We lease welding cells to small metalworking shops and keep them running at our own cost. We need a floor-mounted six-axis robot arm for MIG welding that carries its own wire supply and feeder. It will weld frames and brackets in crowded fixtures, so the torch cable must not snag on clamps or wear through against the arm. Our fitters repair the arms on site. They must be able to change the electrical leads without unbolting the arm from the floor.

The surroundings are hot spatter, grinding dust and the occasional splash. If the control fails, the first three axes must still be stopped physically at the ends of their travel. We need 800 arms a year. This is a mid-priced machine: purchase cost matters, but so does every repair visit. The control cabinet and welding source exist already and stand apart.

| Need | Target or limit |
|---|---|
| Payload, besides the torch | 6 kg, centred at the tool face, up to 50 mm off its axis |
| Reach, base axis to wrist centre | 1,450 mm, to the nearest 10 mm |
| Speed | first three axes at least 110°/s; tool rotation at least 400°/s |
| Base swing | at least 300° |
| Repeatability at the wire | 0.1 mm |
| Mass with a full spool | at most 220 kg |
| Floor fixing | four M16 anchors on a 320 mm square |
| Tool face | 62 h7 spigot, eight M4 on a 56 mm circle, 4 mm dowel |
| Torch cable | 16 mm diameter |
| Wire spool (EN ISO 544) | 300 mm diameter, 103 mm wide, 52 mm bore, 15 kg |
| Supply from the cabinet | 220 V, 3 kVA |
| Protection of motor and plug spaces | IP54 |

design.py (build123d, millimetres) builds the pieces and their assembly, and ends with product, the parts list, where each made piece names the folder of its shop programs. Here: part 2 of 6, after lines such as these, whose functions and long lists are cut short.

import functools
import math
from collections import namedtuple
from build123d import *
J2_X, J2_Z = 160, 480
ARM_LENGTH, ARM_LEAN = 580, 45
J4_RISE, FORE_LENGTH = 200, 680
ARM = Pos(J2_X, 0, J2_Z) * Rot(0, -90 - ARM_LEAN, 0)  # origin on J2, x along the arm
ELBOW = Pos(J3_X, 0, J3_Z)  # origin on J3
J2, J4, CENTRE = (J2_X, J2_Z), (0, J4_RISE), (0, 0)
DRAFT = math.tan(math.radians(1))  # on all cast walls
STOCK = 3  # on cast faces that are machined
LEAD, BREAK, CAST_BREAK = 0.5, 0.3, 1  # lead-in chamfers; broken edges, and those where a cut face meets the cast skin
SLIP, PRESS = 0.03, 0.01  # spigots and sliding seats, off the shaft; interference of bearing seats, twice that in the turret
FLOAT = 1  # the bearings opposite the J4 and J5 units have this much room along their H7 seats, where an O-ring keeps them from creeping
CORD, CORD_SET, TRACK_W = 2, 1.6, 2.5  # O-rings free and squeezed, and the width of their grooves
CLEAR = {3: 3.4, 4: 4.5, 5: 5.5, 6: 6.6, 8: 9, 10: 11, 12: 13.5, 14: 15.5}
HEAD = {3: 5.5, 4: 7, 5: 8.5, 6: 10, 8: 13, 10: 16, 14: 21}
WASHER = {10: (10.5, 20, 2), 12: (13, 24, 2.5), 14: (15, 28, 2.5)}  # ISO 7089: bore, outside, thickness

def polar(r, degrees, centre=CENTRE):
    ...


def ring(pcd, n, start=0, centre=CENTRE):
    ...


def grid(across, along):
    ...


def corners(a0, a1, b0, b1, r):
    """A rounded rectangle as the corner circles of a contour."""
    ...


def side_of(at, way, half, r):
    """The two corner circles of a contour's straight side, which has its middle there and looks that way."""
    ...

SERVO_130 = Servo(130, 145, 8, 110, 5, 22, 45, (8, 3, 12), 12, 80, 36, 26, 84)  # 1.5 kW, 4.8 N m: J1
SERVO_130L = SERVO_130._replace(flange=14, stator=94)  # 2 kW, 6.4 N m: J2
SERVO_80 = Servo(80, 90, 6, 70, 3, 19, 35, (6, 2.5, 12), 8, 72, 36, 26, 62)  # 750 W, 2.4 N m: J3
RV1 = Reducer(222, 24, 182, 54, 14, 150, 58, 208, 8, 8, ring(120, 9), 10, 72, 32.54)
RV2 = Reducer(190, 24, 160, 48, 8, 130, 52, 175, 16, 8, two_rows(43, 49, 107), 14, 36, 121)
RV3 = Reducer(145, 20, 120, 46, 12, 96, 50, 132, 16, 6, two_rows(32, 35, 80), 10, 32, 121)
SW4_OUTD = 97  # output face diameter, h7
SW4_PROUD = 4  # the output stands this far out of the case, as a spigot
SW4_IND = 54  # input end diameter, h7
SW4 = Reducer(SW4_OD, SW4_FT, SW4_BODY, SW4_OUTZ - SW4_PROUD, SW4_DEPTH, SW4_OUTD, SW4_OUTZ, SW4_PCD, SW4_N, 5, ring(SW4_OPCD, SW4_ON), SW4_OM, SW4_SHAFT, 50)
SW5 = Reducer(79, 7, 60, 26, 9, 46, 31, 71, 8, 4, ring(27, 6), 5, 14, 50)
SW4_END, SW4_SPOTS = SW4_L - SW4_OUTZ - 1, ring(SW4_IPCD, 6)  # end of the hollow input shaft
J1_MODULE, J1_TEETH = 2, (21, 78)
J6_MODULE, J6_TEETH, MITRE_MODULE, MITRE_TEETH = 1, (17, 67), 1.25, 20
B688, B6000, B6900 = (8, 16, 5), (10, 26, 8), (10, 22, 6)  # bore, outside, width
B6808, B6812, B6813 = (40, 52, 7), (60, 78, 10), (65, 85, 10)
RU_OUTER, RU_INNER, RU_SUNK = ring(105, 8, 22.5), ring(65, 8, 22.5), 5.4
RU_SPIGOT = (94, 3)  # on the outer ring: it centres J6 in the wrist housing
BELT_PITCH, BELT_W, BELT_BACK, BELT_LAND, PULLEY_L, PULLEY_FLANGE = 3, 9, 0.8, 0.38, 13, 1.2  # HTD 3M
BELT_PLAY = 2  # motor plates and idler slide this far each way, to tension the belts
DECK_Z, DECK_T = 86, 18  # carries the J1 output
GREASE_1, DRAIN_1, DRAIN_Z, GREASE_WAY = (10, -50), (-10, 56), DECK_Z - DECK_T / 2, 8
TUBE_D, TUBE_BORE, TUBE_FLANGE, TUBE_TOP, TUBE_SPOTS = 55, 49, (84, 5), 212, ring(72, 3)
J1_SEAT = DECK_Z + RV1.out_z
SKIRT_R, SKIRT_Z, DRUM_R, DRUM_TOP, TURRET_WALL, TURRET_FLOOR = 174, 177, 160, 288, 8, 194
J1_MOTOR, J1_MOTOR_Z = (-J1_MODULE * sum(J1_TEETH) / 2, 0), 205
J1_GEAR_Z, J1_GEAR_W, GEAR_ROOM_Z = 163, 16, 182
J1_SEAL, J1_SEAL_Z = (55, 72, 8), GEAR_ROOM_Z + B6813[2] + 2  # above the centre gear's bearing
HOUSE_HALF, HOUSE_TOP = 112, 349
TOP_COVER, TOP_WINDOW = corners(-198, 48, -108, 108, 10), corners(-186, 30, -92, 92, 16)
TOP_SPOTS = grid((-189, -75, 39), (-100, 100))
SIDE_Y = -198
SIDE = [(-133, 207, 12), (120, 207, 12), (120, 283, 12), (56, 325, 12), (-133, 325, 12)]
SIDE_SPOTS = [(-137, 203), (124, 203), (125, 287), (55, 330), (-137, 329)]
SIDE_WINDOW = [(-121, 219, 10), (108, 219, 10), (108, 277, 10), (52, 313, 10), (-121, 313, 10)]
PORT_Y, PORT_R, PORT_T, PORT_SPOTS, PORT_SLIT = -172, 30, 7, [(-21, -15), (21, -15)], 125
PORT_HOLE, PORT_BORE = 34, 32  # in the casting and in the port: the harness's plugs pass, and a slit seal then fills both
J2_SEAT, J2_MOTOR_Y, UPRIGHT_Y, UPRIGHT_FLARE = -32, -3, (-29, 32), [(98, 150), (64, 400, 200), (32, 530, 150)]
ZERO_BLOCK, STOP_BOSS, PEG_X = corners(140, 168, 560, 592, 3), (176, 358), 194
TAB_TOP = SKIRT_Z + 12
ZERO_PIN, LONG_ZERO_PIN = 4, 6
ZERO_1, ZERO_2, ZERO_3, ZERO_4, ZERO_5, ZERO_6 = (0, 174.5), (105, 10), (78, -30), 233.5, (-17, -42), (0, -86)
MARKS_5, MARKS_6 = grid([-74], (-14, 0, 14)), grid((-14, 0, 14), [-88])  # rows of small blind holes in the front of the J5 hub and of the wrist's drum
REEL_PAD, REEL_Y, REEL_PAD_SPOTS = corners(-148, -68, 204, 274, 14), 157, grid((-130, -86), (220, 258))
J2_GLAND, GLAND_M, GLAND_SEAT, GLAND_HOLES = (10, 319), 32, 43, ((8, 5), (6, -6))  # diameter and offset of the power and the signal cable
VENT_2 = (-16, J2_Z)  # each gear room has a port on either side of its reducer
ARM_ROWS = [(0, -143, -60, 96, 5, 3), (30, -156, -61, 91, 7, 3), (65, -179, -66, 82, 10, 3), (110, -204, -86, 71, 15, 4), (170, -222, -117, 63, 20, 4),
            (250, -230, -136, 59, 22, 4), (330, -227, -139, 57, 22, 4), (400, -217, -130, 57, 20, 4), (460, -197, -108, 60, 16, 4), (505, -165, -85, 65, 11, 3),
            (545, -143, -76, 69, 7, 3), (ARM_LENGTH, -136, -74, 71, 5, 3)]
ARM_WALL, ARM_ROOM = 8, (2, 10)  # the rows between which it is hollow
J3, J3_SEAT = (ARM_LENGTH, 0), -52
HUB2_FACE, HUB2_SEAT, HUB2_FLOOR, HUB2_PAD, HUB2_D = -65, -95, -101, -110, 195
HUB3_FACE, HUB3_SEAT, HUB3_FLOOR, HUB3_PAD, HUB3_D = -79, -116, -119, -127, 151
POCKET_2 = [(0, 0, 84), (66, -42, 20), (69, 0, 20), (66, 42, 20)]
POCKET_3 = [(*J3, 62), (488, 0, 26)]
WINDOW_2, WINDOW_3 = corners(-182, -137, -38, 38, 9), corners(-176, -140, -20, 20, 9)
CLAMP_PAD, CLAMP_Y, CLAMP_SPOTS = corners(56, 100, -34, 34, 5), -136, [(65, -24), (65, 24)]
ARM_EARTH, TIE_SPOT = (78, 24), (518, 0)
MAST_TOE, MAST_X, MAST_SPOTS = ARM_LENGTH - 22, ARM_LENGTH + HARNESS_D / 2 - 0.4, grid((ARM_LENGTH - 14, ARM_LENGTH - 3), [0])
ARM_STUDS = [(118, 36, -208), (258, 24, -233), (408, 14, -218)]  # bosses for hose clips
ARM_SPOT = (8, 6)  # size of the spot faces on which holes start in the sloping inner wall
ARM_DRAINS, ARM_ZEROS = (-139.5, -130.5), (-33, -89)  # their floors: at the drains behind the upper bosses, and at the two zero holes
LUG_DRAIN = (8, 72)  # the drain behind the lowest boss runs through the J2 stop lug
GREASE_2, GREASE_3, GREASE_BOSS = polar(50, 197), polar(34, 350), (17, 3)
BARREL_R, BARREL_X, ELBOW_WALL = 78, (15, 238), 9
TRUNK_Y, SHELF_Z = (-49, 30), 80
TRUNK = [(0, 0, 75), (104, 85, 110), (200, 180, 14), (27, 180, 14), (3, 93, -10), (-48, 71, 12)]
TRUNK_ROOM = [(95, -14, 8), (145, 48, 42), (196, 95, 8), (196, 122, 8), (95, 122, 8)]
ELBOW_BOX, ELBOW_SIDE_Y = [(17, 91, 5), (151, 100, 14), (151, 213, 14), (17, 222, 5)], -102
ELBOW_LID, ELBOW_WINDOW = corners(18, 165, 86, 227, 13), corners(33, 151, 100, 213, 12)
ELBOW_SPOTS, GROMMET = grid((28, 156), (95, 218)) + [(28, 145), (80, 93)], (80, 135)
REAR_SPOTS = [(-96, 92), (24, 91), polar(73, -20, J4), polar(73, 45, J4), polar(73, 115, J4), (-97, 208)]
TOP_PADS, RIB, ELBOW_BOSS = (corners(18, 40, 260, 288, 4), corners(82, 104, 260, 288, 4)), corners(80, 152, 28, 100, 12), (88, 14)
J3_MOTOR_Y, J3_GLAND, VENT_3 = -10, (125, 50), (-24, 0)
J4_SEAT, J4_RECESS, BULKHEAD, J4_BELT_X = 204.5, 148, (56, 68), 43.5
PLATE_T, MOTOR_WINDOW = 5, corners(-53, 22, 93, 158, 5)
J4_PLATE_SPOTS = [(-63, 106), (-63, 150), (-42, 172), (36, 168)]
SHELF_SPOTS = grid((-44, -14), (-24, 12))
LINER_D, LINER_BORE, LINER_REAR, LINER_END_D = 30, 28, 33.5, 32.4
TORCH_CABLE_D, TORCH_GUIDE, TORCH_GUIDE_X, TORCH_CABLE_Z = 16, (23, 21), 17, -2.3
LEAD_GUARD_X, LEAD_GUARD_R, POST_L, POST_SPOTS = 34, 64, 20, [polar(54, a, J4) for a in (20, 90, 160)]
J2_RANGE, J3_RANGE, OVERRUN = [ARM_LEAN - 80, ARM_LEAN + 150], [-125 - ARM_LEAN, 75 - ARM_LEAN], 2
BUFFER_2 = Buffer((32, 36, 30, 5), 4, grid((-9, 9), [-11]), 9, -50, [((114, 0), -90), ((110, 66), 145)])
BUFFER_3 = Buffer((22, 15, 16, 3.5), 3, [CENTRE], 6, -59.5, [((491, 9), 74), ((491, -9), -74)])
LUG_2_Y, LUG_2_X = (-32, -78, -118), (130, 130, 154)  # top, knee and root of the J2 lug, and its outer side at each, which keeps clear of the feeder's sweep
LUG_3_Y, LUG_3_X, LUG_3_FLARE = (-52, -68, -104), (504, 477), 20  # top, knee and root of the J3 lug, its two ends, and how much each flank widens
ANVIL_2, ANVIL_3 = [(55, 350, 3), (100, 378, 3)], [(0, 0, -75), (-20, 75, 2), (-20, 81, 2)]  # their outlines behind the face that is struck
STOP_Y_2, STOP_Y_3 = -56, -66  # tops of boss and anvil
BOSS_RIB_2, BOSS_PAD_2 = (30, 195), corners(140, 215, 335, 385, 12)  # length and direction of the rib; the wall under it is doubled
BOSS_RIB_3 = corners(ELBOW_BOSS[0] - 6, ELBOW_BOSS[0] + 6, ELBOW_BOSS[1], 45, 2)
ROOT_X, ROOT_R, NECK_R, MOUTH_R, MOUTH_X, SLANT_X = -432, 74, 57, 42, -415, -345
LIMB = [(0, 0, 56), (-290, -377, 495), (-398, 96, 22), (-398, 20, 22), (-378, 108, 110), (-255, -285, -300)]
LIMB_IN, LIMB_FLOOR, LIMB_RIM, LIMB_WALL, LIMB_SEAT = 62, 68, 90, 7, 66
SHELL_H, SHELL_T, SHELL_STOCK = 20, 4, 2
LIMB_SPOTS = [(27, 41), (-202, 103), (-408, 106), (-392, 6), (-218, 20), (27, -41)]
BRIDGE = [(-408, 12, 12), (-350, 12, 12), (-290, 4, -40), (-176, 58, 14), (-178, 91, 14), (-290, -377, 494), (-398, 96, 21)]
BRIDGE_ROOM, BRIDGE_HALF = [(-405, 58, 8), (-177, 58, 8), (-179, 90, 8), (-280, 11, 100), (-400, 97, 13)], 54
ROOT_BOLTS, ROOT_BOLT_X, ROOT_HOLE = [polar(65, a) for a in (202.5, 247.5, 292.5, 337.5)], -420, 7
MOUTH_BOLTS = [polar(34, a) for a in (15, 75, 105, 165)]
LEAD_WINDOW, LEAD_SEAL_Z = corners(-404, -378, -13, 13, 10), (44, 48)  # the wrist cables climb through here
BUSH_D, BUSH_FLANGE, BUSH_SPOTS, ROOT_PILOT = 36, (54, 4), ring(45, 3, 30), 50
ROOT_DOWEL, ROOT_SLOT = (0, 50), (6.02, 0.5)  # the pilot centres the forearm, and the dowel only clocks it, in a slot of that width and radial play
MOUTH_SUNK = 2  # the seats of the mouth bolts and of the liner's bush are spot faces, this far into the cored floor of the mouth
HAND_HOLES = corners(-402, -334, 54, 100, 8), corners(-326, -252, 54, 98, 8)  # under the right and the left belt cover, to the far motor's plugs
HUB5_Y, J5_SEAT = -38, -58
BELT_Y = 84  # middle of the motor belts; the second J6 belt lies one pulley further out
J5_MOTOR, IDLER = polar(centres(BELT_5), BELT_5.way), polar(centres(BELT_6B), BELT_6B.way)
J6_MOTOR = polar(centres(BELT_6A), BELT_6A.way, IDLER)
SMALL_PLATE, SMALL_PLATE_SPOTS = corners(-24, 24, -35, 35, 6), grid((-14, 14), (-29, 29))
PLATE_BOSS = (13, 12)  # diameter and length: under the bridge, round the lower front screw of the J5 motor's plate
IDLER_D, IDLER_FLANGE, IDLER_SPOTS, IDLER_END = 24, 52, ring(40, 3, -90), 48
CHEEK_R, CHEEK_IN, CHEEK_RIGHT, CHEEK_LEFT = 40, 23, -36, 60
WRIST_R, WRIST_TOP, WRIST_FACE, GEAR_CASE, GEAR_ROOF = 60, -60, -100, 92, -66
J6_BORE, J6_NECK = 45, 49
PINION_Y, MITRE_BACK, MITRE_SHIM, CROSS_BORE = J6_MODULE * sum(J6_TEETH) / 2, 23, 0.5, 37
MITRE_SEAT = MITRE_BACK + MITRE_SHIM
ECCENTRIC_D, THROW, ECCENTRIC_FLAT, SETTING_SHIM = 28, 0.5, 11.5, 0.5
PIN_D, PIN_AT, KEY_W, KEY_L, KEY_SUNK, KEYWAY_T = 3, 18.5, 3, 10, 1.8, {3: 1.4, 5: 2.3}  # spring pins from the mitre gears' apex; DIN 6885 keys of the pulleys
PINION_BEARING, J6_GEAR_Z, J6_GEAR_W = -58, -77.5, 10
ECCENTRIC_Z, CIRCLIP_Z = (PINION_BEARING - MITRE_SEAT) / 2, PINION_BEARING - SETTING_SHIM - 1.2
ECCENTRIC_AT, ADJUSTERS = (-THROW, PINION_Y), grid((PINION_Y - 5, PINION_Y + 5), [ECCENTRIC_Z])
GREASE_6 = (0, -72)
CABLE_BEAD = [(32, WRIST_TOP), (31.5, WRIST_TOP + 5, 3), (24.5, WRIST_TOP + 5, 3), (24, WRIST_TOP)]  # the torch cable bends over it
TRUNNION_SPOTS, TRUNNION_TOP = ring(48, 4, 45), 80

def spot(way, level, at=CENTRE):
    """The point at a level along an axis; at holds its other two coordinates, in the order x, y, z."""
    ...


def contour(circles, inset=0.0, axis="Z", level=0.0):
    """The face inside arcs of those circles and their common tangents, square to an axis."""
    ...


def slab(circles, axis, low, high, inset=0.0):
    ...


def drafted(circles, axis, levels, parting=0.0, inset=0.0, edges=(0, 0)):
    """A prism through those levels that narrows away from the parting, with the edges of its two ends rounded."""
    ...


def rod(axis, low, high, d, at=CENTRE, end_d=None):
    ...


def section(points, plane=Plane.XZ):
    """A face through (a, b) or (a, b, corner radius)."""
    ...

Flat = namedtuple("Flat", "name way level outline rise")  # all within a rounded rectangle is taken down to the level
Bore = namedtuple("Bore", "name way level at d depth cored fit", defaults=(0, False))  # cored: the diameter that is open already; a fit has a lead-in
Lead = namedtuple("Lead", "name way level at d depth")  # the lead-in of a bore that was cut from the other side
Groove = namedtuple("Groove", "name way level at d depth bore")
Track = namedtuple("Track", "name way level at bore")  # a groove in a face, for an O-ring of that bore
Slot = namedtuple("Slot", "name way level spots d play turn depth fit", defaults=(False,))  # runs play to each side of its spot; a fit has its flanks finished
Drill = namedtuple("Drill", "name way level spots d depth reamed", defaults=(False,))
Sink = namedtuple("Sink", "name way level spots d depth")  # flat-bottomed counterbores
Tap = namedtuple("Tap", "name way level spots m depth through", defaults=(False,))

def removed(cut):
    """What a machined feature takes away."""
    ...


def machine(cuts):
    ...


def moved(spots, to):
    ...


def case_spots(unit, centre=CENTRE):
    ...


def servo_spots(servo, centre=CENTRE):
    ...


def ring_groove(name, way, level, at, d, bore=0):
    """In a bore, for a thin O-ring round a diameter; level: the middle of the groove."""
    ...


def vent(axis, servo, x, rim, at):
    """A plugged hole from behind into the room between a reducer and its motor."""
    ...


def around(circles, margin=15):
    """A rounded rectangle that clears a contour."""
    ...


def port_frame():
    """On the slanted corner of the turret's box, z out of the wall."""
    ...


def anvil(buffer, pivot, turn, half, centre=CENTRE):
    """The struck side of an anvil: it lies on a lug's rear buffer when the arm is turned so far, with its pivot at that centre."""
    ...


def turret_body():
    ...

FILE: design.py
@functools.cache
def turret_room():
    with BuildPart() as room:
        revolve(section([(0, TURRET_FLOOR), (DRUM_R - TURRET_WALL, TURRET_FLOOR, 8), (DRUM_R - TURRET_WALL, DRUM_TOP - TURRET_WALL, 16), (0, DRUM_TOP - TURRET_WALL)]), Axis.Z)
        add(slab(corners(-192, 105, TURRET_FLOOR + 5, HOUSE_TOP - 12, 8), "Y", TURRET_WALL - HOUSE_HALF, HOUSE_HALF - TURRET_WALL))
        add(slab(SIDE, "Y", SIDE_Y + 12, -60, 7))
        add(slab(SIDE_WINDOW, "Y", SIDE_Y - 10, SIDE_Y + 14))
        add(slab(TOP_WINDOW, "Z", HOUSE_TOP - 20, HOUSE_TOP + 10))
        add(slab([(95, 215, 8), (150, 215, 8), (197, 370, 8), (95, 370, 8)], "Y", UPRIGHT_Y[0] + 10, UPRIGHT_FLARE[1][0] - TURRET_WALL))
        add(slab(BOSS_PAD_2, "Y", UPRIGHT_Y[0], UPRIGHT_Y[0] + 20), mode=Mode.SUBTRACT)
        add(slab(REEL_PAD, "Y", 90, REEL_Y - 16, 9))
        add(slab(corners(J1_MOTOR[0] - 66, 52, -66, 66, 16), "Z", TURRET_FLOOR - 1, J1_MOTOR_Z + STOCK), mode=Mode.SUBTRACT)  # pad of motor and seal
        add(rod("Z", J1_SEAT - 10, GEAR_ROOM_Z - STOCK, 158))
        add(rod("Z", J1_SEAT - 10, J1_SEAT + RV1.rear - 2, RV1.body - 2 * STOCK))
        add(rod("Z", J1_SEAT, J1_MOTOR_Z + 10, TUBE_D - STOCK))
    return room.part


TURRET_CUTS = [
    Bore("face for the J1 case", "-Z", J1_SEAT - STOCK, CENTRE, RV1.od + 20, STOCK, RV1.body - 8),
    Bore("seat of the J1 case", "-Z", J1_SEAT, CENTRE, RV1.body, RV1.rear + 1, RV1.body - 26, True),
    Bore("gear room", "-Z", J1_SEAT + RV1.rear + 1, CENTRE, 166, GEAR_ROOM_Z - STOCK - J1_SEAT - RV1.rear - 1.5, 156),
    Bore("roof of the gear room", "-Z", GEAR_ROOM_Z - STOCK - 0.5, CENTRE, 166, STOCK + 0.5, TUBE_D - 5),
    Bore("bearing of the centre gear", "-Z", GEAR_ROOM_Z, CENTRE, B6813[1] - 2 * PRESS, B6813[2], TUBE_D - 5, True),
    Bore("relief for its inner ring", "-Z", J1_SEAL_Z - 2, CENTRE, B6813[1] - 6, 1, TUBE_D - 5),
    Bore("seal", "-Z", J1_SEAL_Z - 1, CENTRE, J1_SEAL[1], J1_SEAL[2] + 1, TUBE_D - 5, True),
    Bore("cable tube", "-Z", J1_SEAL_Z + J1_SEAL[2], CENTRE, TUBE_D + 3, 7, TUBE_D - 5),
    Sink("stop peg", "-Z", SKIRT_Z - 3, [(PEG_X, 0)], 26, 3),
    Tap("stop peg", "-Z", SKIRT_Z, [(PEG_X, 0)], 14, 23),
    Tap("J1 case", "-Z", J1_SEAT, case_spots(RV1), RV1.m, 18),
    Flat("top", "+Z", HOUSE_TOP, corners(-235, 50, -140, 140, 25), 6),
    Flat("pad of the J1 motor", "+Z", J1_MOTOR_Z, corners(J1_MOTOR[0] - 67, J1_MOTOR[0] + 67, -67, 67, 12), STOCK),
    Bore("seal of the J1 motor", "+Z", J1_MOTOR_Z, J1_MOTOR, SERVO_130.spigot + 2 * TRACK_W, CORD_SET),
    Bore("J1 motor spigot", "+Z", J1_MOTOR_Z - CORD_SET, J1_MOTOR, SERVO_130.spigot, SERVO_130.spigot_h + 1 - CORD_SET, 0, True),
    Bore("pinion room", "+Z", J1_MOTOR_Z - SERVO_130.spigot_h - 1, J1_MOTOR, 52, 42),
    Tap("J1 motor", "+Z", J1_MOTOR_Z, servo_spots(SERVO_130, J1_MOTOR), SERVO_130.m, 15),
    Tap("J1 grease plug", "+Z", J1_MOTOR_Z + STOCK, [GREASE_1], 8, J1_MOTOR_Z + STOCK - GEAR_ROOM_Z + 1, True),
    Tap("top cover", "+Z", HOUSE_TOP, TOP_SPOTS, 4, 8),
    Flat("side", "-Y", SIDE_Y, around(SIDE), STOCK),
    Tap("side cover", "-Y", SIDE_Y, SIDE_SPOTS, 4, 8),
    Bore("face for the J2 case", "-Y", J2_SEAT - STOCK, J2, RV2.od + 2, STOCK, RV2.body - 10),
    Bore("seat of the J2 case", "-Y", J2_SEAT, J2, RV2.body, RV2.rear + 0.5, SERVO_130.spigot - 10, True),
    Bore("J2 motor spigot", "-Y", J2_SEAT + RV2.rear + 0.5, J2, SERVO_130.spigot, J2_MOTOR_Y - J2_SEAT - RV2.rear, SERVO_130.spigot - 10, True),
    Tap("J2 case", "-Y", J2_SEAT, case_spots(RV2, J2), RV2.m, 18),
    Tap("transport lock", "-Y", STOP_Y_2, [STOP_BOSS], 10, 18),
    Drill("J2 zero", "-Y", UPRIGHT_Y[0] + 1, [(J2_X - ZERO_2[1], J2_Z + ZERO_2[0])], LONG_ZERO_PIN, 33, True),
    Bore("face for the J2 motor", "+Y", 0.5, J2, 166, 0.5 - J2_MOTOR_Y, SERVO_130.spigot - 10),
    Bore("seal of the J2 motor", "+Y", J2_MOTOR_Y, J2, SERVO_130.spigot + 2 * TRACK_W, CORD_SET, SERVO_130.spigot - 10),
    Lead("J2 motor spigot", "+Y", J2_MOTOR_Y - CORD_SET, J2, SERVO_130.spigot, SERVO_130.spigot_h),
    Tap("J2 motor", "+Y", J2_MOTOR_Y, servo_spots(SERVO_130, J2), SERVO_130.m, 13),
    Flat("reel pad", "+Y", REEL_Y, corners(-180, -55, 185, 295, 25), STOCK),
    Tap("reel bracket", "+Y", REEL_Y, REEL_PAD_SPOTS, 8, 18, True),
    Sink("gland", "+Y", HOUSE_HALF + 1, [J2_GLAND], GLAND_SEAT, 2),
    Tap("gland", "+Y", HOUSE_HALF - 1, [J2_GLAND], GLAND_M, 9, True)]
TURRET_VENT = vent("J2", SERVO_130L, J2_X, RV2.od / 2, VENT_2)
TURRET_FIXTURE = Tap("fixture bolts", "+Z", TURRET_FLOOR, grid((-114, -94), (-79, 79)), 8, TURRET_FLOOR - SKIRT_Z + 1, True)  # plugged afterwards
TURRET_ZERO = Drill("J1 zero", "+Z", TAB_TOP, [ZERO_1], ZERO_PIN, TAB_TOP - SKIRT_Z + 1, True)
PORT_CUTS = [Drill("harness", "+Z", 0, [CENTRE], PORT_HOLE, 16), Tap("port", "+Z", 0, PORT_SPOTS, 4, 16, True)]


def make_turret():
    with BuildPart() as turret:
        add(turret_body())
        add(turret_room(), mode=Mode.SUBTRACT)
        machine([*TURRET_CUTS, TURRET_FIXTURE, TURRET_ZERO, *TURRET_VENT])
        add([port_frame().location * solid for cut in PORT_CUTS for solid in removed(cut)], mode=Mode.SUBTRACT)
    return turret.part


def arm_section(along, outer, inner, half, r, crown, wall=0.0):
    """Across the lower arm: a rounded box whose two broad faces are crowned, which gives their draft."""
    r, arch = max(r, wall + 4) if wall else r, 150
    return contour([(inner - 2 - r, r - half, r), (inner - arch, 0, arch), (inner - 2 - r, half - r, r),
                    (outer + crown + r, half - r, r), (outer + arch, 0, arch), (outer + crown + r, r - half, r)], wall, "X", along)


def lug_2():
    """The J2 stop lug: its front seat lies in the parting, and it narrows from there."""
    (front, _), rear = BUFFER_2.seats
    half = BUFFER_2.size[0] / 2
    seat = side_of(*rear, half + 1, 2)
    plan = lambda x: [(front[0] - half + 2, -2, 2), (x - 3, -1, 3), (x - 5, seat[0][1] - 1, 3), *seat]
    with BuildPart() as lug:
        loft([contour(plan(x), 0, "Y", y) for x, y in zip(LUG_2_X, LUG_2_Y)], ruled=True)
        add(drafted(corners(0, 200, LUG_2_Y[-1], LUG_2_Y[0], 5), "Z", (0, 100)), mode=Mode.INTERSECT)
    return lug.part


def lug_3():
    """The J3 stop lug: a wedge with a seat on each flank, flared toward its root."""
    (top, knee, root), ((x, z), way), half = LUG_3_Y, BUFFER_3.seats[0], BUFFER_3.size[0] / 2 + 2
    plan = lambda flare: [circle for side, end in zip((1, -1), LUG_3_X) for circle in ((end - 2 * side, 0, 2), *side_of((x, side * (z + flare)), side * way, half, 2))]
    with BuildPart() as lug:
        loft([contour(plan(flare), 0, "Y", y) for flare, y in ((0, top + 1), (0, knee), (LUG_3_FLARE, root))], ruled=True)
        add(drafted(corners(x - 2 * half, x + 2 * half, root - 5, top, 2), "Z", (-40, 0, 40)), mode=Mode.INTERSECT)
    return lug.part


def seats_of(buffer):
    """Frames on a lug's two seats, z out of the lug."""
    return [Plane(spot("+Y", buffer.y, at), x_dir=spot("+Y", 0, polar(1, way - 90)), z_dir=spot("+Y", 0, polar(1, way))).location for at, way in buffer.seats]


@functools.cache
def arm_body():
    with BuildPart() as body:
        loft([arm_section(*row) for row in ARM_ROWS])
        for row, way in ((ARM_ROWS[0], -1), (ARM_ROWS[-1], 1)):  # the hubs close both ends
            half = split(arm_section(*row), Plane.XY, mode=Mode.PRIVATE).face()
            revolve(half, Axis((row[0], 0, 0), (0, way, 0)), 180)
        for along, across, top in ARM_STUDS:
            add(rod("Y", top, top + 12, 13, (along, across), 24))
        for lug in (lug_2(), lug_3()):
            add(lug)
            fillet(body.edges(Select.NEW), 4)
    return body.part


@functools.cache
def arm_pockets():
    """The two bolt pockets and the two recesses for the reducers, each running out of the body."""
    pockets = []
    for outline, floor, top, unit, centre, grease in ((POCKET_2, HUB2_FLOOR, HUB2_PAD, RV2, CENTRE, GREASE_2), (POCKET_3, HUB3_FLOOR, HUB3_PAD, RV3, J3, GREASE_3)):
        with BuildPart() as pocket:
            add(slab(outline, "Y", -250, floor))
            fillet(pocket.faces().sort_by(Axis.Y)[-1].edges(), 4)
            for row in (unit.out_spots[:3], unit.out_spots[3:]):
                add(drafted([(*at, WASHER[unit.out_m][1] / 2 + 3.5) for at in moved(row, centre)], "Y", (top, floor + 1), floor + 1, edges=(2, 0)), mode=Mode.SUBTRACT)
            add(rod("Y", floor - GREASE_BOSS[1], floor + 1, GREASE_BOSS[0], moved([grease], centre)[0], GREASE_BOSS[0] + 1), mode=Mode.SUBTRACT)
            if unit is RV2:
                add(slab(CLAMP_PAD, "Y", CLAMP_Y, floor + 1), mode=Mode.SUBTRACT)
        pockets.append(pocket.part)
    return pockets + [rod("Y", J2_SEAT - RV2.front + 2, -40, RV2.body - 2), rod("Y", J3_SEAT - RV3.front + 2, -55, RV3.body - 2, J3)]


@functools.cache
def arm_room():
    with BuildPart() as room:
        loft([arm_section(*row, ARM_WALL) for row in ARM_ROWS[ARM_ROOM[0]:ARM_ROOM[1]]])
        for outline in (POCKET_2, POCKET_3):
            add(slab(outline, "Y", -260, -40, -ARM_WALL), mode=Mode.SUBTRACT)
        add(slab(WINDOW_2, "X", 70, 120))
        add(slab(WINDOW_3, "X", 440, 490))
    return room.part


def hub_cuts(name, unit, centre, seat, face, face_d, washers, pad, grease, seal):
    out, spots = seat - unit.out_z, moved(unit.out_spots, centre)
    return [Bore(f"face of the {name} hub", "+Y", face + 6, centre, face_d, 6, unit.body - 4),
            Bore(f"room for the {name} case", "+Y", face, centre, unit.body + 4, face - out - 3),
            Bore(f"seat of the {name} output", "+Y", out + 3, centre, unit.out_d, 3, 0, True),
            Track(f"seal of the {name} output", "+Y", out, centre, seal),
            Drill(f"{name} output bolts", "+Y", out, spots, CLEAR[unit.out_m], out - pad + 1),
            Tap(f"{name} grease plug", "+Y", out, moved([grease], centre), 8, 18 + GREASE_BOSS[1], True),
            Sink(f"{name} bolt heads", "-Y", pad - 1, spots, WASHER[unit.out_m][1] + 0.6, washers - pad + 1),
            *(Lead(f"{name} bolt heads", "-Y", pad, at, WASHER[unit.out_m][1] + 0.6, washers - pad) for at in spots)]


ARM_ZERO_3 = (ARM.inverse() * ELBOW * Pos(spot("+Y", 0, ZERO_3))).position
ARM_ZERO_SPOTS = [ZERO_2, (ARM_ZERO_3.X, ARM_ZERO_3.Z)]
ARM_CUTS = [*hub_cuts("J2", RV2, CENTRE, J2_SEAT, HUB2_FACE, HUB2_D, HUB2_SEAT, HUB2_PAD, GREASE_2, 120),
            *hub_cuts("J3", RV3, J3, J3_SEAT, HUB3_FACE, HUB3_D, HUB3_SEAT, HUB3_PAD, GREASE_3, 86),
            *(Sink("zero hole", "+Y", floor + ARM_SPOT[1], [at], *ARM_SPOT) for at, floor in zip(ARM_ZERO_SPOTS, ARM_ZEROS)),
            *(Sink("drain", "+Y", floor + ARM_SPOT[1], [stud[:2]], *ARM_SPOT) for stud, floor in zip(ARM_STUDS[1:], ARM_DRAINS)),
            *(Drill("drain", "+Y", floor, [stud[:2]], 5, ARM_WALL + 1) for stud, floor in zip(ARM_STUDS[1:], ARM_DRAINS)),
            Drill("drain", "+Y", LUG_2_Y[0], [ARM_STUDS[0][:2]], *LUG_DRAIN),
            Tap("harness clamp", "-Y", CLAMP_Y, CLAMP_SPOTS, 5, 10)]
J2_TRACK, J3_TRACK = (cut for cut in ARM_CUTS if isinstance(cut, Track))
STUD_HOLES = [Tap("hose clip", "-Y", top, [(along, across)], 5, 18, True) for along, across, top in ARM_STUDS]
ARM_HOLES = [Tap("earth", "-Y", CLAMP_Y, [ARM_EARTH], 5, 10), Tap("cable tie", "-Y", HUB3_FLOOR, [TIE_SPOT], 5, 10), Tap("harness bracket", "-Y", HUB3_FLOOR, MAST_SPOTS, 5, 10),
             *(Drill(f"{axis} zero", "+Y", floor, [at], LONG_ZERO_PIN, 12, True) for axis, at, floor in zip(("J2", "J3"), ARM_ZERO_SPOTS, ARM_ZEROS))]
SEAT_TAPS = [(seat, Tap("stop pad", "+Z", 0, buffer.spots, buffer.m, buffer.tapped)) for buffer in (BUFFER_2, BUFFER_3) for seat in seats_of(buffer)]


def make_lower_arm():
    with BuildPart() as arm:
        add(arm_body())
        add(arm_room(), mode=Mode.SUBTRACT)
        add(arm_pockets(), mode=Mode.SUBTRACT)
        machine(ARM_CUTS + STUD_HOLES + ARM_HOLES)
        add([seat * solid for seat, cut in SEAT_TAPS for solid in removed(cut)], mode=Mode.SUBTRACT)
    return arm.part

@functools.cache
def elbow_body():
    trunk = drafted(TRUNK, "Y", (TRUNK_Y[0], 0, TRUNK_Y[1]), edges=(9, 5))
    with BuildPart() as ribbed:
        add(trunk)
        for solid, blend in ((drafted(RIB, "Y", (TRUNK_Y[0] - 7, -30), edges=(6, 0)), 5), (rod("Y", STOP_Y_3, -30, 17, ELBOW_BOSS, 20), 3)):
            add(solid)
            fillet(ribbed.edges(Select.NEW), blend)
    with BuildPart() as body:
        add(rod("X", BARREL_X[0] - STOCK, BARREL_X[1] + STOCK, 2 * BARREL_R, J4))
        add(trunk)
        fillet(body.edges(Select.NEW), 15)
        add(drafted(ELBOW_BOX, "Y", (ELBOW_SIDE_Y - STOCK, -20), inset=DRAFT * ELBOW_SIDE_Y))
        fillet(body.edges(Select.NEW).sort_by_distance((165, -BARREL_R, J4_RISE))[0], 6)
        add(ribbed.part - trunk)
        add(rod("Y", J3_SEAT - STOCK, -30, RV3.od, CENTRE, RV3.od + 2))
        add([drafted(pad, "Y", (-26, 0), edges=(2, 0)) for pad in TOP_PADS])
        add(drafted(BOSS_RIB_3, "Y", (TRUNK_Y[0] - 6.5, -40), -40))
        add(drafted(anvil(BUFFER_3, J3, 90 + ARM_LEAN + J3_RANGE[0] - OVERRUN, 12.5) + ANVIL_3, "Y", (STOP_Y_3, 0), inset=DRAFT * BUFFER_3.y))
        add(rod("Y", J3_SEAT - STOCK - 1, J3_SEAT + RV3.rear - STOCK, RV3.body - 6, CENTRE, RV3.body - 8), mode=Mode.SUBTRACT)
        add(rod("Y", 0.5, TRUNK_Y[1] + 1, 112, CENTRE, 115), mode=Mode.SUBTRACT)  # the J3 motor is sunk in here
        add([rod("Y", -45, 0, SERVO_80.spigot - 6, CENTRE, SERVO_80.spigot - 9), rod("Y", 0, 1, SERVO_80.spigot - 9, CENTRE, SERVO_80.spigot - 8)], mode=Mode.SUBTRACT)
    return body.part


@functools.cache
def elbow_room():
    inside = BARREL_R - ELBOW_WALL
    with BuildPart() as room:
        add(rod("X", 0, J4_SEAT - 18, 2 * inside, J4))
        add([slab(corners(ELBOW_SIDE_Y + 11, 0, 93, 218, 6), "X", 0, 157), slab(corners(TRUNK_Y[0] + 3, 0, 112, 138, 5), "X", 150, 168)])  # with a niche for the encoder's socket
        add(slab(corners(TRUNK_Y[0] + 6, TRUNK_Y[1] - 8, 93, 170, 5), "X", 0, J4_SEAT - 18))
        add(slab(TRUNK_ROOM, "Y", TRUNK_Y[0] + 7, TRUNK_Y[1] - 7))
        add(slab(ELBOW_WINDOW, "Y", ELBOW_SIDE_Y - 10, ELBOW_SIDE_Y + 14))
        add(slab(corners(ELBOW_SIDE_Y + 29, 80, 80, 290, 5), "X", BULKHEAD[0] - STOCK, BULKHEAD[1]), mode=Mode.SUBTRACT)
        add(slab(MOTOR_WINDOW, "X", BULKHEAD[0] - 5, BULKHEAD[1] + 2, -0.2))
        add(rod("X", BULKHEAD[0] - 5, BULKHEAD[1] + 2, B6808[0], J4))
        add(rod("X", BULKHEAD[1] - 5, BULKHEAD[1] + 1, B6808[1] - 2 * STOCK, J4, B6808[1] + 2 * STOCK))  # leads the sleeve's bearing in
        add(rod("X", J4_SEAT - 20, BARREL_X[1] + 10, SW4.body - 2 * STOCK, J4))
        add(rod("X", J4_SEAT + STOCK, BARREL_X[1] + 10, J4_RECESS - 2 * STOCK, J4))
    return room.part


J3_MOTOR_TRACK = Track("seal of the J3 motor", "+Y", J3_MOTOR_Y, CENTRE, 73)
SLEEVE_GROOVE = ring_groove("O-ring of the sleeve bearing", "-X", BULKHEAD[0] + B6808[2] / 2, J4, B6808[1])
ELBOW_CUTS = [
    Flat("side", "-Y", ELBOW_SIDE_Y, around(ELBOW_BOX), STOCK),
    Tap("side cover", "-Y", ELBOW_SIDE_Y, ELBOW_SPOTS, 4, 8),
    Bore("face for the J3 case", "-Y", J3_SEAT - STOCK, CENTRE, RV3.od + 3, STOCK, RV3.body - 10),
    Bore("seat of the J3 case", "-Y", J3_SEAT, CENTRE, RV3.body, RV3.rear + 0.5, SERVO_80.spigot - 12, True),
    Bore("J3 motor spigot", "-Y", J3_SEAT + RV3.rear + 0.5, CENTRE, SERVO_80.spigot, J3_MOTOR_Y - J3_SEAT - RV3.rear, SERVO_80.spigot - 12, True),
    Tap("J3 case", "-Y", J3_SEAT, case_spots(RV3), RV3.m, 17),
    Tap("transport lock", "-Y", STOP_Y_3, [ELBOW_BOSS], 6, 12),
    Drill("J3 zero", "-Y", TRUNK_Y[0], [ZERO_3], LONG_ZERO_PIN, 26, True),
    Drill("way in for the zero pin", "+Y", TRUNK_Y[1], [ZERO_3], 9, TRUNK_Y[1] - TRUNK_Y[0] - 24),
    Bore("face for the J3 motor", "+Y", 0.5, CENTRE, 110, 0.5 - J3_MOTOR_Y, SERVO_80.spigot - 12),
    Lead("J3 motor spigot", "+Y", J3_MOTOR_Y, CENTRE, SERVO_80.spigot, SERVO_80.spigot_h),
    J3_MOTOR_TRACK,
    Tap("J3 motor", "+Y", J3_MOTOR_Y, servo_spots(SERVO_80), SERVO_80.m, 15),
    Sink("gland", "+Y", TRUNK_Y[1] + 1, [J3_GLAND], GLAND_SEAT, 2),
    Tap("gland", "+Y", TRUNK_Y[1] - 1, [J3_GLAND], GLAND_M, 8, True),
    Bore("front face", "+X", BARREL_X[1] + STOCK, J4, 2 * BARREL_R + 10, STOCK, J4_RECESS - 8),
    Bore("recess for the J4 unit", "+X", BARREL_X[1], J4, J4_RECESS, BARREL_X[1] - J4_SEAT, SW4.body - 8),
    Bore("seat of the J4 unit", "+X", J4_SEAT, J4, SW4.body, 19, SW4.body - 8, True),
    Tap("J4 unit", "+X", J4_SEAT, case_spots(SW4, J4), SW4.m, 18.5, True),
    Flat("rear face and shelf", "-X", BARREL_X[0], corners(-125, 100, SHELF_Z, 300, 12), 80),
    Flat("seat of the motor plate", "-X", BULKHEAD[0], corners(-78, 20, 95, 190, 8), STOCK),
    Bore("bulkhead", "-X", BULKHEAD[0] - STOCK, J4, 122, STOCK, B6808[0] - 2),
    Bore("sleeve bearing", "-X", BULKHEAD[0], J4, B6808[1], BULKHEAD[1] - BULKHEAD[0] + 1, B6808[0] - 2, True),
    SLEEVE_GROOVE,
    Tap("guard posts", "-X", BULKHEAD[0], POST_SPOTS, 4, BULKHEAD[1] - BULKHEAD[0] + 1, True),
    Tap("motor plate", "-X", BULKHEAD[0], J4_PLATE_SPOTS, 5, BULKHEAD[1] - BULKHEAD[0] + 1, True)]
ELBOW_TAPS = [Tap("rear cover", "-X", BARREL_X[0], REAR_SPOTS, 4, 8), Tap("feeder bracket", "+Z", SHELF_Z, SHELF_SPOTS, 6, 14),
              Drill("J4 zero", "+Z", J4_RISE + BARREL_R, [(ZERO_4, 0)], ZERO_PIN, 5, True), *vent("J3", SERVO_80, 0, TRUNK[0][2], VENT_3)]


def make_elbow_housing():
    with BuildPart() as elbow:
        add(elbow_body())
        add(elbow_room(), mode=Mode.SUBTRACT)
        machine(ELBOW_CUTS + ELBOW_TAPS)
        chamfer(elbow.faces().filter_by(Plane.YZ).sort_by(Axis.X)[-1].outer_wire().edges(), LEAD)
    return elbow.part


def limb_pocket(side):
    with BuildPart() as pocket:
        add(drafted(LIMB, "Y", sorted((side * LIMB_FLOOR, side * (LIMB_RIM + STOCK + 1))), side * (LIMB_RIM + STOCK + 1), LIMB_WALL - 1))
        for at in LIMB_SPOTS:
            add(rod("Y", *sorted((side * LIMB_IN, side * (LIMB_RIM + 5))), 13.4 - side * 0.8, at, 13.4 + side * 0.8).mirror(Plane.XZ.offset(-side * (LIMB_IN + LIMB_RIM + 5) / 2)), mode=Mode.SUBTRACT)
        if side > 0:
            add(rod("Y", LIMB_IN, LIMB_SEAT + B6812[2] + STOCK, 104, CENTRE, 103), mode=Mode.SUBTRACT)
    return pocket.part


@functools.cache
def forearm_body():
    with BuildPart() as body:
        revolve(section([(ROOT_X - STOCK, 0), (ROOT_X - STOCK, ROOT_R), (ROOT_X + 25, ROOT_R, 8), (ROOT_X + 44, NECK_R, 30), (SLANT_X + 45, NECK_R), (SLANT_X + 45, 0)], Plane.XY), Axis.X)
        split(bisect_by=Plane((SLANT_X, 0, 0), z_dir=(-1, 0, 1)))
        add(slab(BRIDGE, "Y", -LIMB_IN - 1, LIMB_IN + 1))
        add(rod("Y", -LIMB_IN - 1, PLATE_BOSS[1] - LIMB_IN, PLATE_BOSS[0] + 1, moved(SMALL_PLATE_SPOTS, J5_MOTOR)[2], PLATE_BOSS[0]))
        for side in (-1, 1):
            add(drafted(LIMB, "Y", sorted((side * LIMB_IN, side * (LIMB_RIM + STOCK))), side * LIMB_IN, -DRAFT * (LIMB_RIM - LIMB_IN), (3, 0)[::side]))
        add(rod("Y", -LIMB_IN - 1, HUB5_Y, 2 * LIMB[0][2] - 1))
        add([limb_pocket(-1), limb_pocket(1)], mode=Mode.SUBTRACT)
    return body.part


@functools.cache
def forearm_room():
    with BuildPart() as room:
        add(slab(BRIDGE_ROOM, "Y", -BRIDGE_HALF, BRIDGE_HALF))
        add(rod("X", MOUTH_X + STOCK + MOUTH_SUNK, SLANT_X + 70, 2 * MOUTH_R))
        add([rod("Y", -LIMB_FLOOR, HUB5_Y + 1, SW5.body - 2 * STOCK), rod("Y", LIMB_IN - 1, LIMB_SEAT + B6812[2] + STOCK, B6812[1] - 5 - 2 * STOCK)])
        add(slab(LEAD_WINDOW, "Z", 30, 60))
        for (x, z), hand, side in zip((J5_MOTOR, J6_MOTOR), HAND_HOLES, (-1, 1)):
            add([slab(window, "Y", *sorted((side * 50, side * LIMB_FLOOR))) for window in (corners(x - 31, x + 23, z - 22, z + 22, 4), hand)])
    return room.part


def limb_cuts(way, motor):
    side = int(way[0] + "1")
    return [Flat("rim", way, side * LIMB_RIM, around(LIMB), STOCK), Tap("belt cover", way, side * LIMB_RIM, LIMB_SPOTS, 4, 10),
            Flat("seat of the motor plate", way, side * LIMB_SEAT, corners(motor[0] - 27, motor[0] + 27, motor[1] - 36, motor[1] + 36, 6), 3),
            Tap("motor plate", way, side * LIMB_SEAT, moved(SMALL_PLATE_SPOTS, motor), 4, 8.5)]


WRIST_GROOVE = ring_groove("O-ring of the wrist bearing", "+Y", LIMB_SEAT + B6812[2] / 2, CENTRE, B6812[1])
FOREARM_CUTS = [
    *limb_cuts("-Y", J5_MOTOR),
    Bore("room for the J5 flange", "-Y", -LIMB_FLOOR - 1, CENTRE, SW5.od + 2, LIMB_FLOOR + 1 + J5_SEAT, SW5.body - 8),
    Bore("seat of the J5 unit", "-Y", J5_SEAT, CENTRE, SW5.body, HUB5_Y - J5_SEAT + 1, SW5.body - 8, True),
    *limb_cuts("+Y", J6_MOTOR),
    Bore("bearing boss", "+Y", LIMB_SEAT + B6812[2] + STOCK + 1, CENTRE, 84, STOCK + 1, B6812[1] - 13),
    Bore("wrist bearing", "+Y", LIMB_SEAT + B6812[2], CENTRE, B6812[1], B6812[2] + FLOAT, B6812[1] - 13, True),
    WRIST_GROOVE,
    Bore("trunnion", "+Y", LIMB_SEAT - FLOAT, CENTRE, B6812[1] - 5, LIMB_SEAT - LIMB_IN, B6812[1] - 13),
    Bore("seat of the idler", "+Y", LIMB_FLOOR + 1, IDLER, IDLER_FLANGE + 2 * BELT_PLAY + 1, LIMB_FLOOR + 1 - LIMB_SEAT),
    Bore("idler", "+Y", LIMB_SEAT, IDLER, IDLER_D + 2 * BELT_PLAY + 1, LIMB_SEAT - BRIDGE_HALF + 1),
    Tap("idler", "+Y", LIMB_SEAT, moved([(x, -y) for x, y in IDLER_SPOTS], IDLER), 4, 8.5),
    Bore("root face", "-X", ROOT_X - STOCK, CENTRE, 2 * ROOT_R + 10, STOCK),
    Bore("pilot", "-X", ROOT_X, CENTRE, ROOT_PILOT, 4, 0, True),
    Bore("liner bush", "-X", ROOT_X + 4, CENTRE, BUSH_D, MOUTH_X + STOCK + 2 * MOUTH_SUNK - ROOT_X - 4),
    Groove("seat of the liner bush", "-X", MOUTH_X + STOCK, CENTRE, BUSH_FLANGE[0] + 0.5, 2 * MOUTH_SUNK, BUSH_D),
    Slot("dowel", "-X", ROOT_X, [ROOT_DOWEL], *ROOT_SLOT, 90, 9, True),
    Drill("root bolts", "-X", ROOT_X, ROOT_BOLTS, ROOT_HOLE, 14),
    *(Groove("back of a root bolt's hole", "-X", ROOT_BOLT_X, at, HEAD[6] + 0.5, 2, ROOT_HOLE) for at in ROOT_BOLTS),
    Drill("mouth bolts", "-X", ROOT_X, MOUTH_BOLTS, ROOT_HOLE, MOUTH_X + STOCK + 2 * MOUTH_SUNK - ROOT_X),
    *(Groove("seat of a mouth bolt", "-X", MOUTH_X + STOCK, at, HEAD[6] + 0.5, 2 * MOUTH_SUNK, ROOT_HOLE) for at in MOUTH_BOLTS),
    Tap("liner bush", "-X", ROOT_X, BUSH_SPOTS, 4, MOUTH_X + STOCK - ROOT_X + 1, True)]
ROOT_POCKETS = Drill("bolt heads", "+X", ROOT_BOLT_X + 47, ROOT_BOLTS, HEAD[6] + 1, 45)
J5_TAPS = [Tap("J5 unit", "-Y", J5_SEAT, case_spots(SW5), SW5.m, 11), Tap("zero plug", "-Y", -LIMB_FLOOR, [ZERO_5], 5, 7), Drill("J5 zero", "-Y", -LIMB_FLOOR, [ZERO_5], ZERO_PIN, LIMB_FLOOR + HUB5_Y + 1, True),
           Drill("marks", "+X", LIMB[0][2] + 0.5, MARKS_5, 3, 3.5)]


def make_forearm():
    with BuildPart() as forearm:
        add(forearm_body())
        add(forearm_room(), mode=Mode.SUBTRACT)
        machine([*FOREARM_CUTS, ROOT_POCKETS, *J5_TAPS])
    return forearm.part


def shell_body(side):
    """A belt cover as cast, with stock on its rim, which is milled down to y = 0."""
    return drafted(LIMB, "Y", sorted((-SHELL_STOCK * side, SHELL_H * side)), -SHELL_STOCK * side, edges=(0, 11)[::side])


@functools.cache
def shell_room(side):
    with BuildPart() as room:
        add(drafted(LIMB, "Y", sorted((-3 * side, (SHELL_H - SHELL_T) * side)), -3 * side, SHELL_T + 1, (0, 6)[::side]))
        add([rod("Y", -SHELL_H, SHELL_H, 14, at) for at in LIMB_SPOTS], mode=Mode.SUBTRACT)
    return room.part


def shell_cuts(side):
    out, back = ("+Y", "-Y")[::side]
    return [Flat("rim", back, 0, around(LIMB), SHELL_STOCK), Drill("screws", back, 0, LIMB_SPOTS, CLEAR[4], 12), Sink("screw heads", out, side * (SHELL_H + 1), LIMB_SPOTS, 8, SHELL_H + 1 - 9)]


def belt_cover(side):
    with BuildPart() as cover:
        add(shell_body(side))
        add(shell_room(side), mode=Mode.SUBTRACT)
        machine(shell_cuts(side))
    return cover.part


def make_right_belt_cover():
    return belt_cover(-1)


def make_left_belt_cover():
    return belt_cover(1)


@functools.cache
def wrist_body():
    lean = DRAFT * (CHEEK_R - WRIST_TOP)
    with BuildPart() as body:
        revolve(section([(GEAR_CASE / 2 - STOCK, WRIST_FACE - STOCK), (WRIST_R - 0.3, WRIST_FACE - STOCK), (WRIST_R + 0.5, WRIST_TOP), *CABLE_BEAD,
                         (J6_BORE / 2 - STOCK, WRIST_TOP), (J6_BORE / 2 - 2, GEAR_ROOF - STOCK), (GEAR_CASE / 2 - 4, GEAR_ROOF - STOCK, 3)]), Axis.Z)
        foot = CHEEK_R - DRAFT * WRIST_TOP
        side = section([(-foot, WRIST_TOP), (foot, WRIST_TOP), (foot - lean, CHEEK_R, CHEEK_R - 4), (lean - foot, CHEEK_R, CHEEK_R - 4)])
        for low, high in ((CHEEK_RIGHT - STOCK, -CHEEK_IN), (CHEEK_IN, CHEEK_LEFT + STOCK)):
            cheek = section([(low, WRIST_TOP), (high, WRIST_TOP), (high - lean - 0.1, CHEEK_R + 1), (low + lean + 0.1, CHEEK_R + 1)], Plane.YZ.offset(-50))
            add(Solid.extrude(cheek, (100, 0, 0)) & Solid.extrude(Pos(0, -70) * side, (0, 140, 0)))
    return body.part


NECK_GROOVE = ring_groove("seal of the neck", "-Z", GEAR_ROOF + 2, CENTRE, J6_NECK, J6_NECK + 0.6)
WRIST_CUTS = [
    Bore("face for the J6 bearing", "-Z", WRIST_FACE - STOCK, CENTRE, 2 * WRIST_R + 10, STOCK, GEAR_CASE - 10),
    Bore("gear case", "-Z", WRIST_FACE, CENTRE, GEAR_CASE, GEAR_ROOF - WRIST_FACE, J6_BORE - 8),
    Bore("spigot of the J6 bearing", "-Z", WRIST_FACE, CENTRE, RU_SPIGOT[0], RU_SPIGOT[1] + 1, GEAR_CASE, True),
    Bore("neck", "-Z", GEAR_ROOF, CENTRE, J6_NECK + 0.6, 4, J6_BORE - 8),
    NECK_GROOVE,
    Bore("cable way", "-Z", GEAR_ROOF + 4, CENTRE, J6_BORE + 0.5, WRIST_TOP - GEAR_ROOF - 3, J6_BORE - 8),
    Bore("way in for the pinion", "-Z", WRIST_FACE, ECCENTRIC_AT, ECCENTRIC_D + 1.5, GEAR_ROOF - WRIST_FACE),
    Bore("eccentric bush", "-Z", GEAR_ROOF, ECCENTRIC_AT, ECCENTRIC_D, -11 - GEAR_ROOF, 0, True),
    Groove("circlip", "-Z", CIRCLIP_Z, ECCENTRIC_AT, ECCENTRIC_D + 1.4, 1.3, ECCENTRIC_D),
    Tap("J6 bearing", "-Z", WRIST_FACE, RU_OUTER, 5, 12.5),
    Flat("left cheek", "+Y", CHEEK_LEFT, corners(-65, 65, -125, 65, 25), STOCK),
    Bore("trunnion", "+Y", CHEEK_LEFT, CENTRE, CROSS_BORE, CHEEK_LEFT - CHEEK_IN + 1, 0, True),
    Bore("heads of the J5 screws", "+Y", 1 - CHEEK_IN, CENTRE, CROSS_BORE - 0.5, 5),
    Tap("trunnion", "+Y", CHEEK_LEFT, TRUNNION_SPOTS, 4, 11.5),
    Flat("right cheek", "-Y", CHEEK_RIGHT, corners(-65, 65, WRIST_TOP + 0.5, 65, 10), STOCK),
    Bore("seat of the J5 output", "-Y", CHEEK_RIGHT, CENTRE, SW5.out_d, 2, 0, True),
    Drill("J5 output screws", "-Y", CHEEK_RIGHT + 2, SW5.out_spots, CLEAR[SW5.out_m], 8),
    Drill("J5 zero", "-Y", CHEEK_RIGHT, [ZERO_5], ZERO_PIN, -CHEEK_IN - CHEEK_RIGHT + 1, True),
    Sink("J6 grease plug", "-Y", -WRIST_R - 1, [GREASE_6], 13, 2.5),
    Tap("J6 grease plug", "-Y", -WRIST_R, [GREASE_6], 6, WRIST_R - GEAR_CASE / 2 + 1, True)]
ADJUSTER_X = -THROW - ECCENTRIC_FLAT
WRIST_HOLES = [Drill("way in for the adjusters", "-X", -CHEEK_R - 1, ADJUSTERS, CLEAR[5], CHEEK_R + ADJUSTER_X - 12), Tap("adjusters", "-X", ADJUSTER_X - 14, ADJUSTERS, 5, 15, True),
               Tap("zero plug", "-X", -WRIST_R, [ZERO_6], 5, 6.5), Drill("J6 zero", "-X", -WRIST_R, [ZERO_6], ZERO_PIN, WRIST_R - GEAR_CASE / 2 + 1, True),
               Drill("marks", "+X", WRIST_R, MARKS_6, 3, 4.5)]


def make_wrist_housing():
    with BuildPart() as wrist:
        add(wrist_body())
        machine(WRIST_CUTS + WRIST_HOLES)
    return wrist.part


# ================================================================ turned pieces, each along its own z; but for the rims of the three flanges
Turned = namedtuple("Turned", "outside bore cuts centred lead", defaults=((), (), False, LEAD))  # steps of (diameter, from, to), and the holes drilled afterwards
CENTRE_HOLE = 2.5  # 60 degrees, in the top end of a slender shaft
J4_OUT = J4_SEAT + SW4.out_z
COUPLING_D, COUPLING_T, COUPLING_SPIGOT, COUPLING_SPOTS = 72, 10, 56, ring(64, 6, 30)
SLEEVE_L = J4_SEAT - SW4_END - COUPLING_T - (J4_BELT_X - PULLEY_L / 2)
ADAPTER_L = FORE_LENGTH + ROOT_X - J4_OUT
MOUTH_L = MOUTH_X + STOCK - ROOT_X


def key_seats(d, *levels):
    return Slot("key", "+X", d / 2 + PRESS, grid([0], levels), KEY_W, (KEY_L - KEY_W) / 2, 90, KEY_SUNK + PRESS)


TUBE = Turned([(TUBE_FLANGE[0], -TUBE_FLANGE[1], 0), (TUBE_D - SLIP, 0, TUBE_TOP - DECK_Z + DECK_T)], [(TUBE_BORE, -TUBE_FLANGE[1], TUBE_TOP - DECK_Z + DECK_T)],
              [Drill("screws", "-Z", -TUBE_FLANGE[1], TUBE_SPOTS, CLEAR[5], TUBE_FLANGE[1] + 1)])
J1_PINION_L, J1_PINION_W, PINION_SET = 36, 20, (0, 29)
J1_PINION = Turned([(J1_MODULE * (J1_TEETH[0] + 2), 0, J1_PINION_W), (35, J1_PINION_W, J1_PINION_L)], [(SERVO_130.shaft, 0, J1_PINION_L)])
SLEEVE_SEAT, SLEEVE_FLANGE, SLEEVE_KEY = BULKHEAD[0] + B6808[2] - J4_BELT_X + PULLEY_L / 2, SLEEVE_L - 8, PULLEY_L / 2 + 1
SLEEVE = Turned([(B6808[0] - SLIP, 0, PULLEY_L + 3), (B6808[0] + PRESS, PULLEY_L + 3, SLEEVE_SEAT), (43, SLEEVE_SEAT, SLEEVE_SEAT + 4), (37.5, SLEEVE_SEAT + 4, SLEEVE_FLANGE),
                 (COUPLING_D, SLEEVE_FLANGE, SLEEVE_L)], [(32, 0, SLEEVE_L - 3.5), (COUPLING_SPIGOT, SLEEVE_L - 3.5, SLEEVE_L)],
                [Drill("screws", "+Z", SLEEVE_L, COUPLING_SPOTS, CLEAR[4], SLEEVE_L - SLEEVE_FLANGE + 0.5), key_seats(B6808[0], SLEEVE_KEY)])
# The coupling takes the wave generator's small bolt circle out to one that a driver reaches past the sleeve.
COUPLING = Turned([(COUPLING_SPIGOT - SLIP, -3, 0), (COUPLING_D, 0, COUPLING_T + 3)], [(34, -3, COUPLING_T), (SW4_IND + SLIP, COUPLING_T, COUPLING_T + 3)],
                  [Drill("screws", "-Z", -3, SW4_SPOTS, CLEAR[4], COUPLING_T + 4), Sink("heads", "-Z", -3, SW4_SPOTS, 8, 7), Tap("sleeve", "-Z", 0, COUPLING_SPOTS, 4, COUPLING_T + 4, True)])
J4_FLANGE = Turned([(J4_RECESS - 2, 1 - SW4_PROUD, BARREL_X[1] + 1 - J4_OUT), (2 * ROOT_R, BARREL_X[1] + 1 - J4_OUT, ADAPTER_L), (ROOT_PILOT - SLIP, ADAPTER_L, ADAPTER_L + 3)],
                   [(SW4_OUTD + SLIP, 1 - SW4_PROUD, 0), (SW4.bore + 4, 0, 2), (38, 2, ADAPTER_L + 3)],
                   [Drill("reducer screws", "+Z", ADAPTER_L, SW4.out_spots, CLEAR[5], ADAPTER_L + 1), Sink("heads", "+Z", ADAPTER_L, SW4.out_spots, 9, 5.5),
                    Tap("forearm", "+Z", ADAPTER_L, ROOT_BOLTS + MOUTH_BOLTS, 6, ADAPTER_L + SW4_PROUD, True), Drill("dowel", "+Z", ADAPTER_L, [ROOT_DOWEL], 6, 8.5, True),
                    Drill("J4 zero", "+Y", J4_RECESS / 2 - 1, [(0, ZERO_4 - J4_OUT)], ZERO_PIN, 8, True)])
BUSH = Turned([(BUSH_D - SLIP, 4 - MOUTH_L, 0), (BUSH_FLANGE[0], 0, BUSH_FLANGE[1])], [(LINER_D + 0.1, 4 - MOUTH_L, 0), (LINER_BORE, 0, BUSH_FLANGE[1])],
              [Drill("screws", "+Z", BUSH_FLANGE[1], BUSH_SPOTS, CLEAR[4], BUSH_FLANGE[1] + 1)])
LINER_L = FORE_LENGTH + MOUTH_X + STOCK - LINER_REAR
LINER_SEAL_L = 8
TORCH_GUIDE_L = LINER_REAR + LINER_L - LINER_SEAL_L - TORCH_GUIDE_X
NOSE_Y = BELT_Y + PULLEY_L / 2 - 1  # a 1 mm shim lies between each bearing and its pulley
TRUNNION_FACE = CHEEK_LEFT + SETTING_SHIM
TRUNNION = Turned([(CROSS_BORE - SLIP, CHEEK_LEFT - 3, TRUNNION_FACE), (B6812[0] + PRESS, TRUNNION_FACE, LIMB_SEAT + B6812[2]), (65, LIMB_SEAT + B6812[2], TRUNNION_TOP), (CROSS_BORE, TRUNNION_TOP, NOSE_Y)],
                  [(B6000[1] - PRESS, CHEEK_LEFT - 3, PINION_Y + MITRE_SEAT + B6000[2]), (22, PINION_Y + MITRE_SEAT + B6000[2], NOSE_Y - B6000[2]), (B6000[1] - PRESS, NOSE_Y - B6000[2], NOSE_Y)],
                  [Drill("screws", "+Z", TRUNNION_TOP, TRUNNION_SPOTS, CLEAR[4], TRUNNION_TOP - CHEEK_LEFT + 1)])
BELT_END = BELT_Y + 1.5 * PULLEY_L
J6_SHAFT = Turned([(B6000[0] + PRESS, PINION_Y + 11, BELT_END)], (),
                  [key_seats(B6000[0], BELT_Y + PULLEY_L), Drill("pin", "+X", B6000[0] / 2, [(0, PINION_Y + PIN_AT)], PIN_D, B6000[0] + 1)], True)
PINION_SHAFT = Turned([(J6_MODULE * (J6_TEETH[0] + 2), J6_GEAR_Z - 1, J6_GEAR_Z + J6_GEAR_W + 1), (13, J6_GEAR_Z + J6_GEAR_W + 1, PINION_BEARING), (B6900[0] + PRESS, PINION_BEARING, -11)],
                      (), [Drill("pin", "+Y", B6900[0] / 2, [(0, -PIN_AT)], PIN_D, B6900[0] + 1)], True)
BETWEEN = PINION_BEARING + B6900[2], -MITRE_SEAT - B6900[2]  # the pinion's two bearings
PINION_SPACER = Turned([(13.5, *BETWEEN)], [(B6900[0] + 0.1, *BETWEEN)])
ECCENTRIC_SEATS = [Bore("bearing", way, level, (-THROW, 0), B6900[1] - PRESS, B6900[2], 0, True) for way, level in (("-Z", PINION_BEARING), ("+Z", -MITRE_SEAT))]
ECCENTRIC = Turned([(ECCENTRIC_D - PRESS, PINION_BEARING, -MITRE_SEAT)], [(18, PINION_BEARING, -MITRE_SEAT)],
                   [*ECCENTRIC_SEATS, Slot("flat", "+X", ECCENTRIC_D / 2, [(0, ECCENTRIC_Z)], 6, 10, 0, ECCENTRIC_D / 2 - ECCENTRIC_FLAT)])
RING_WAIST = 58
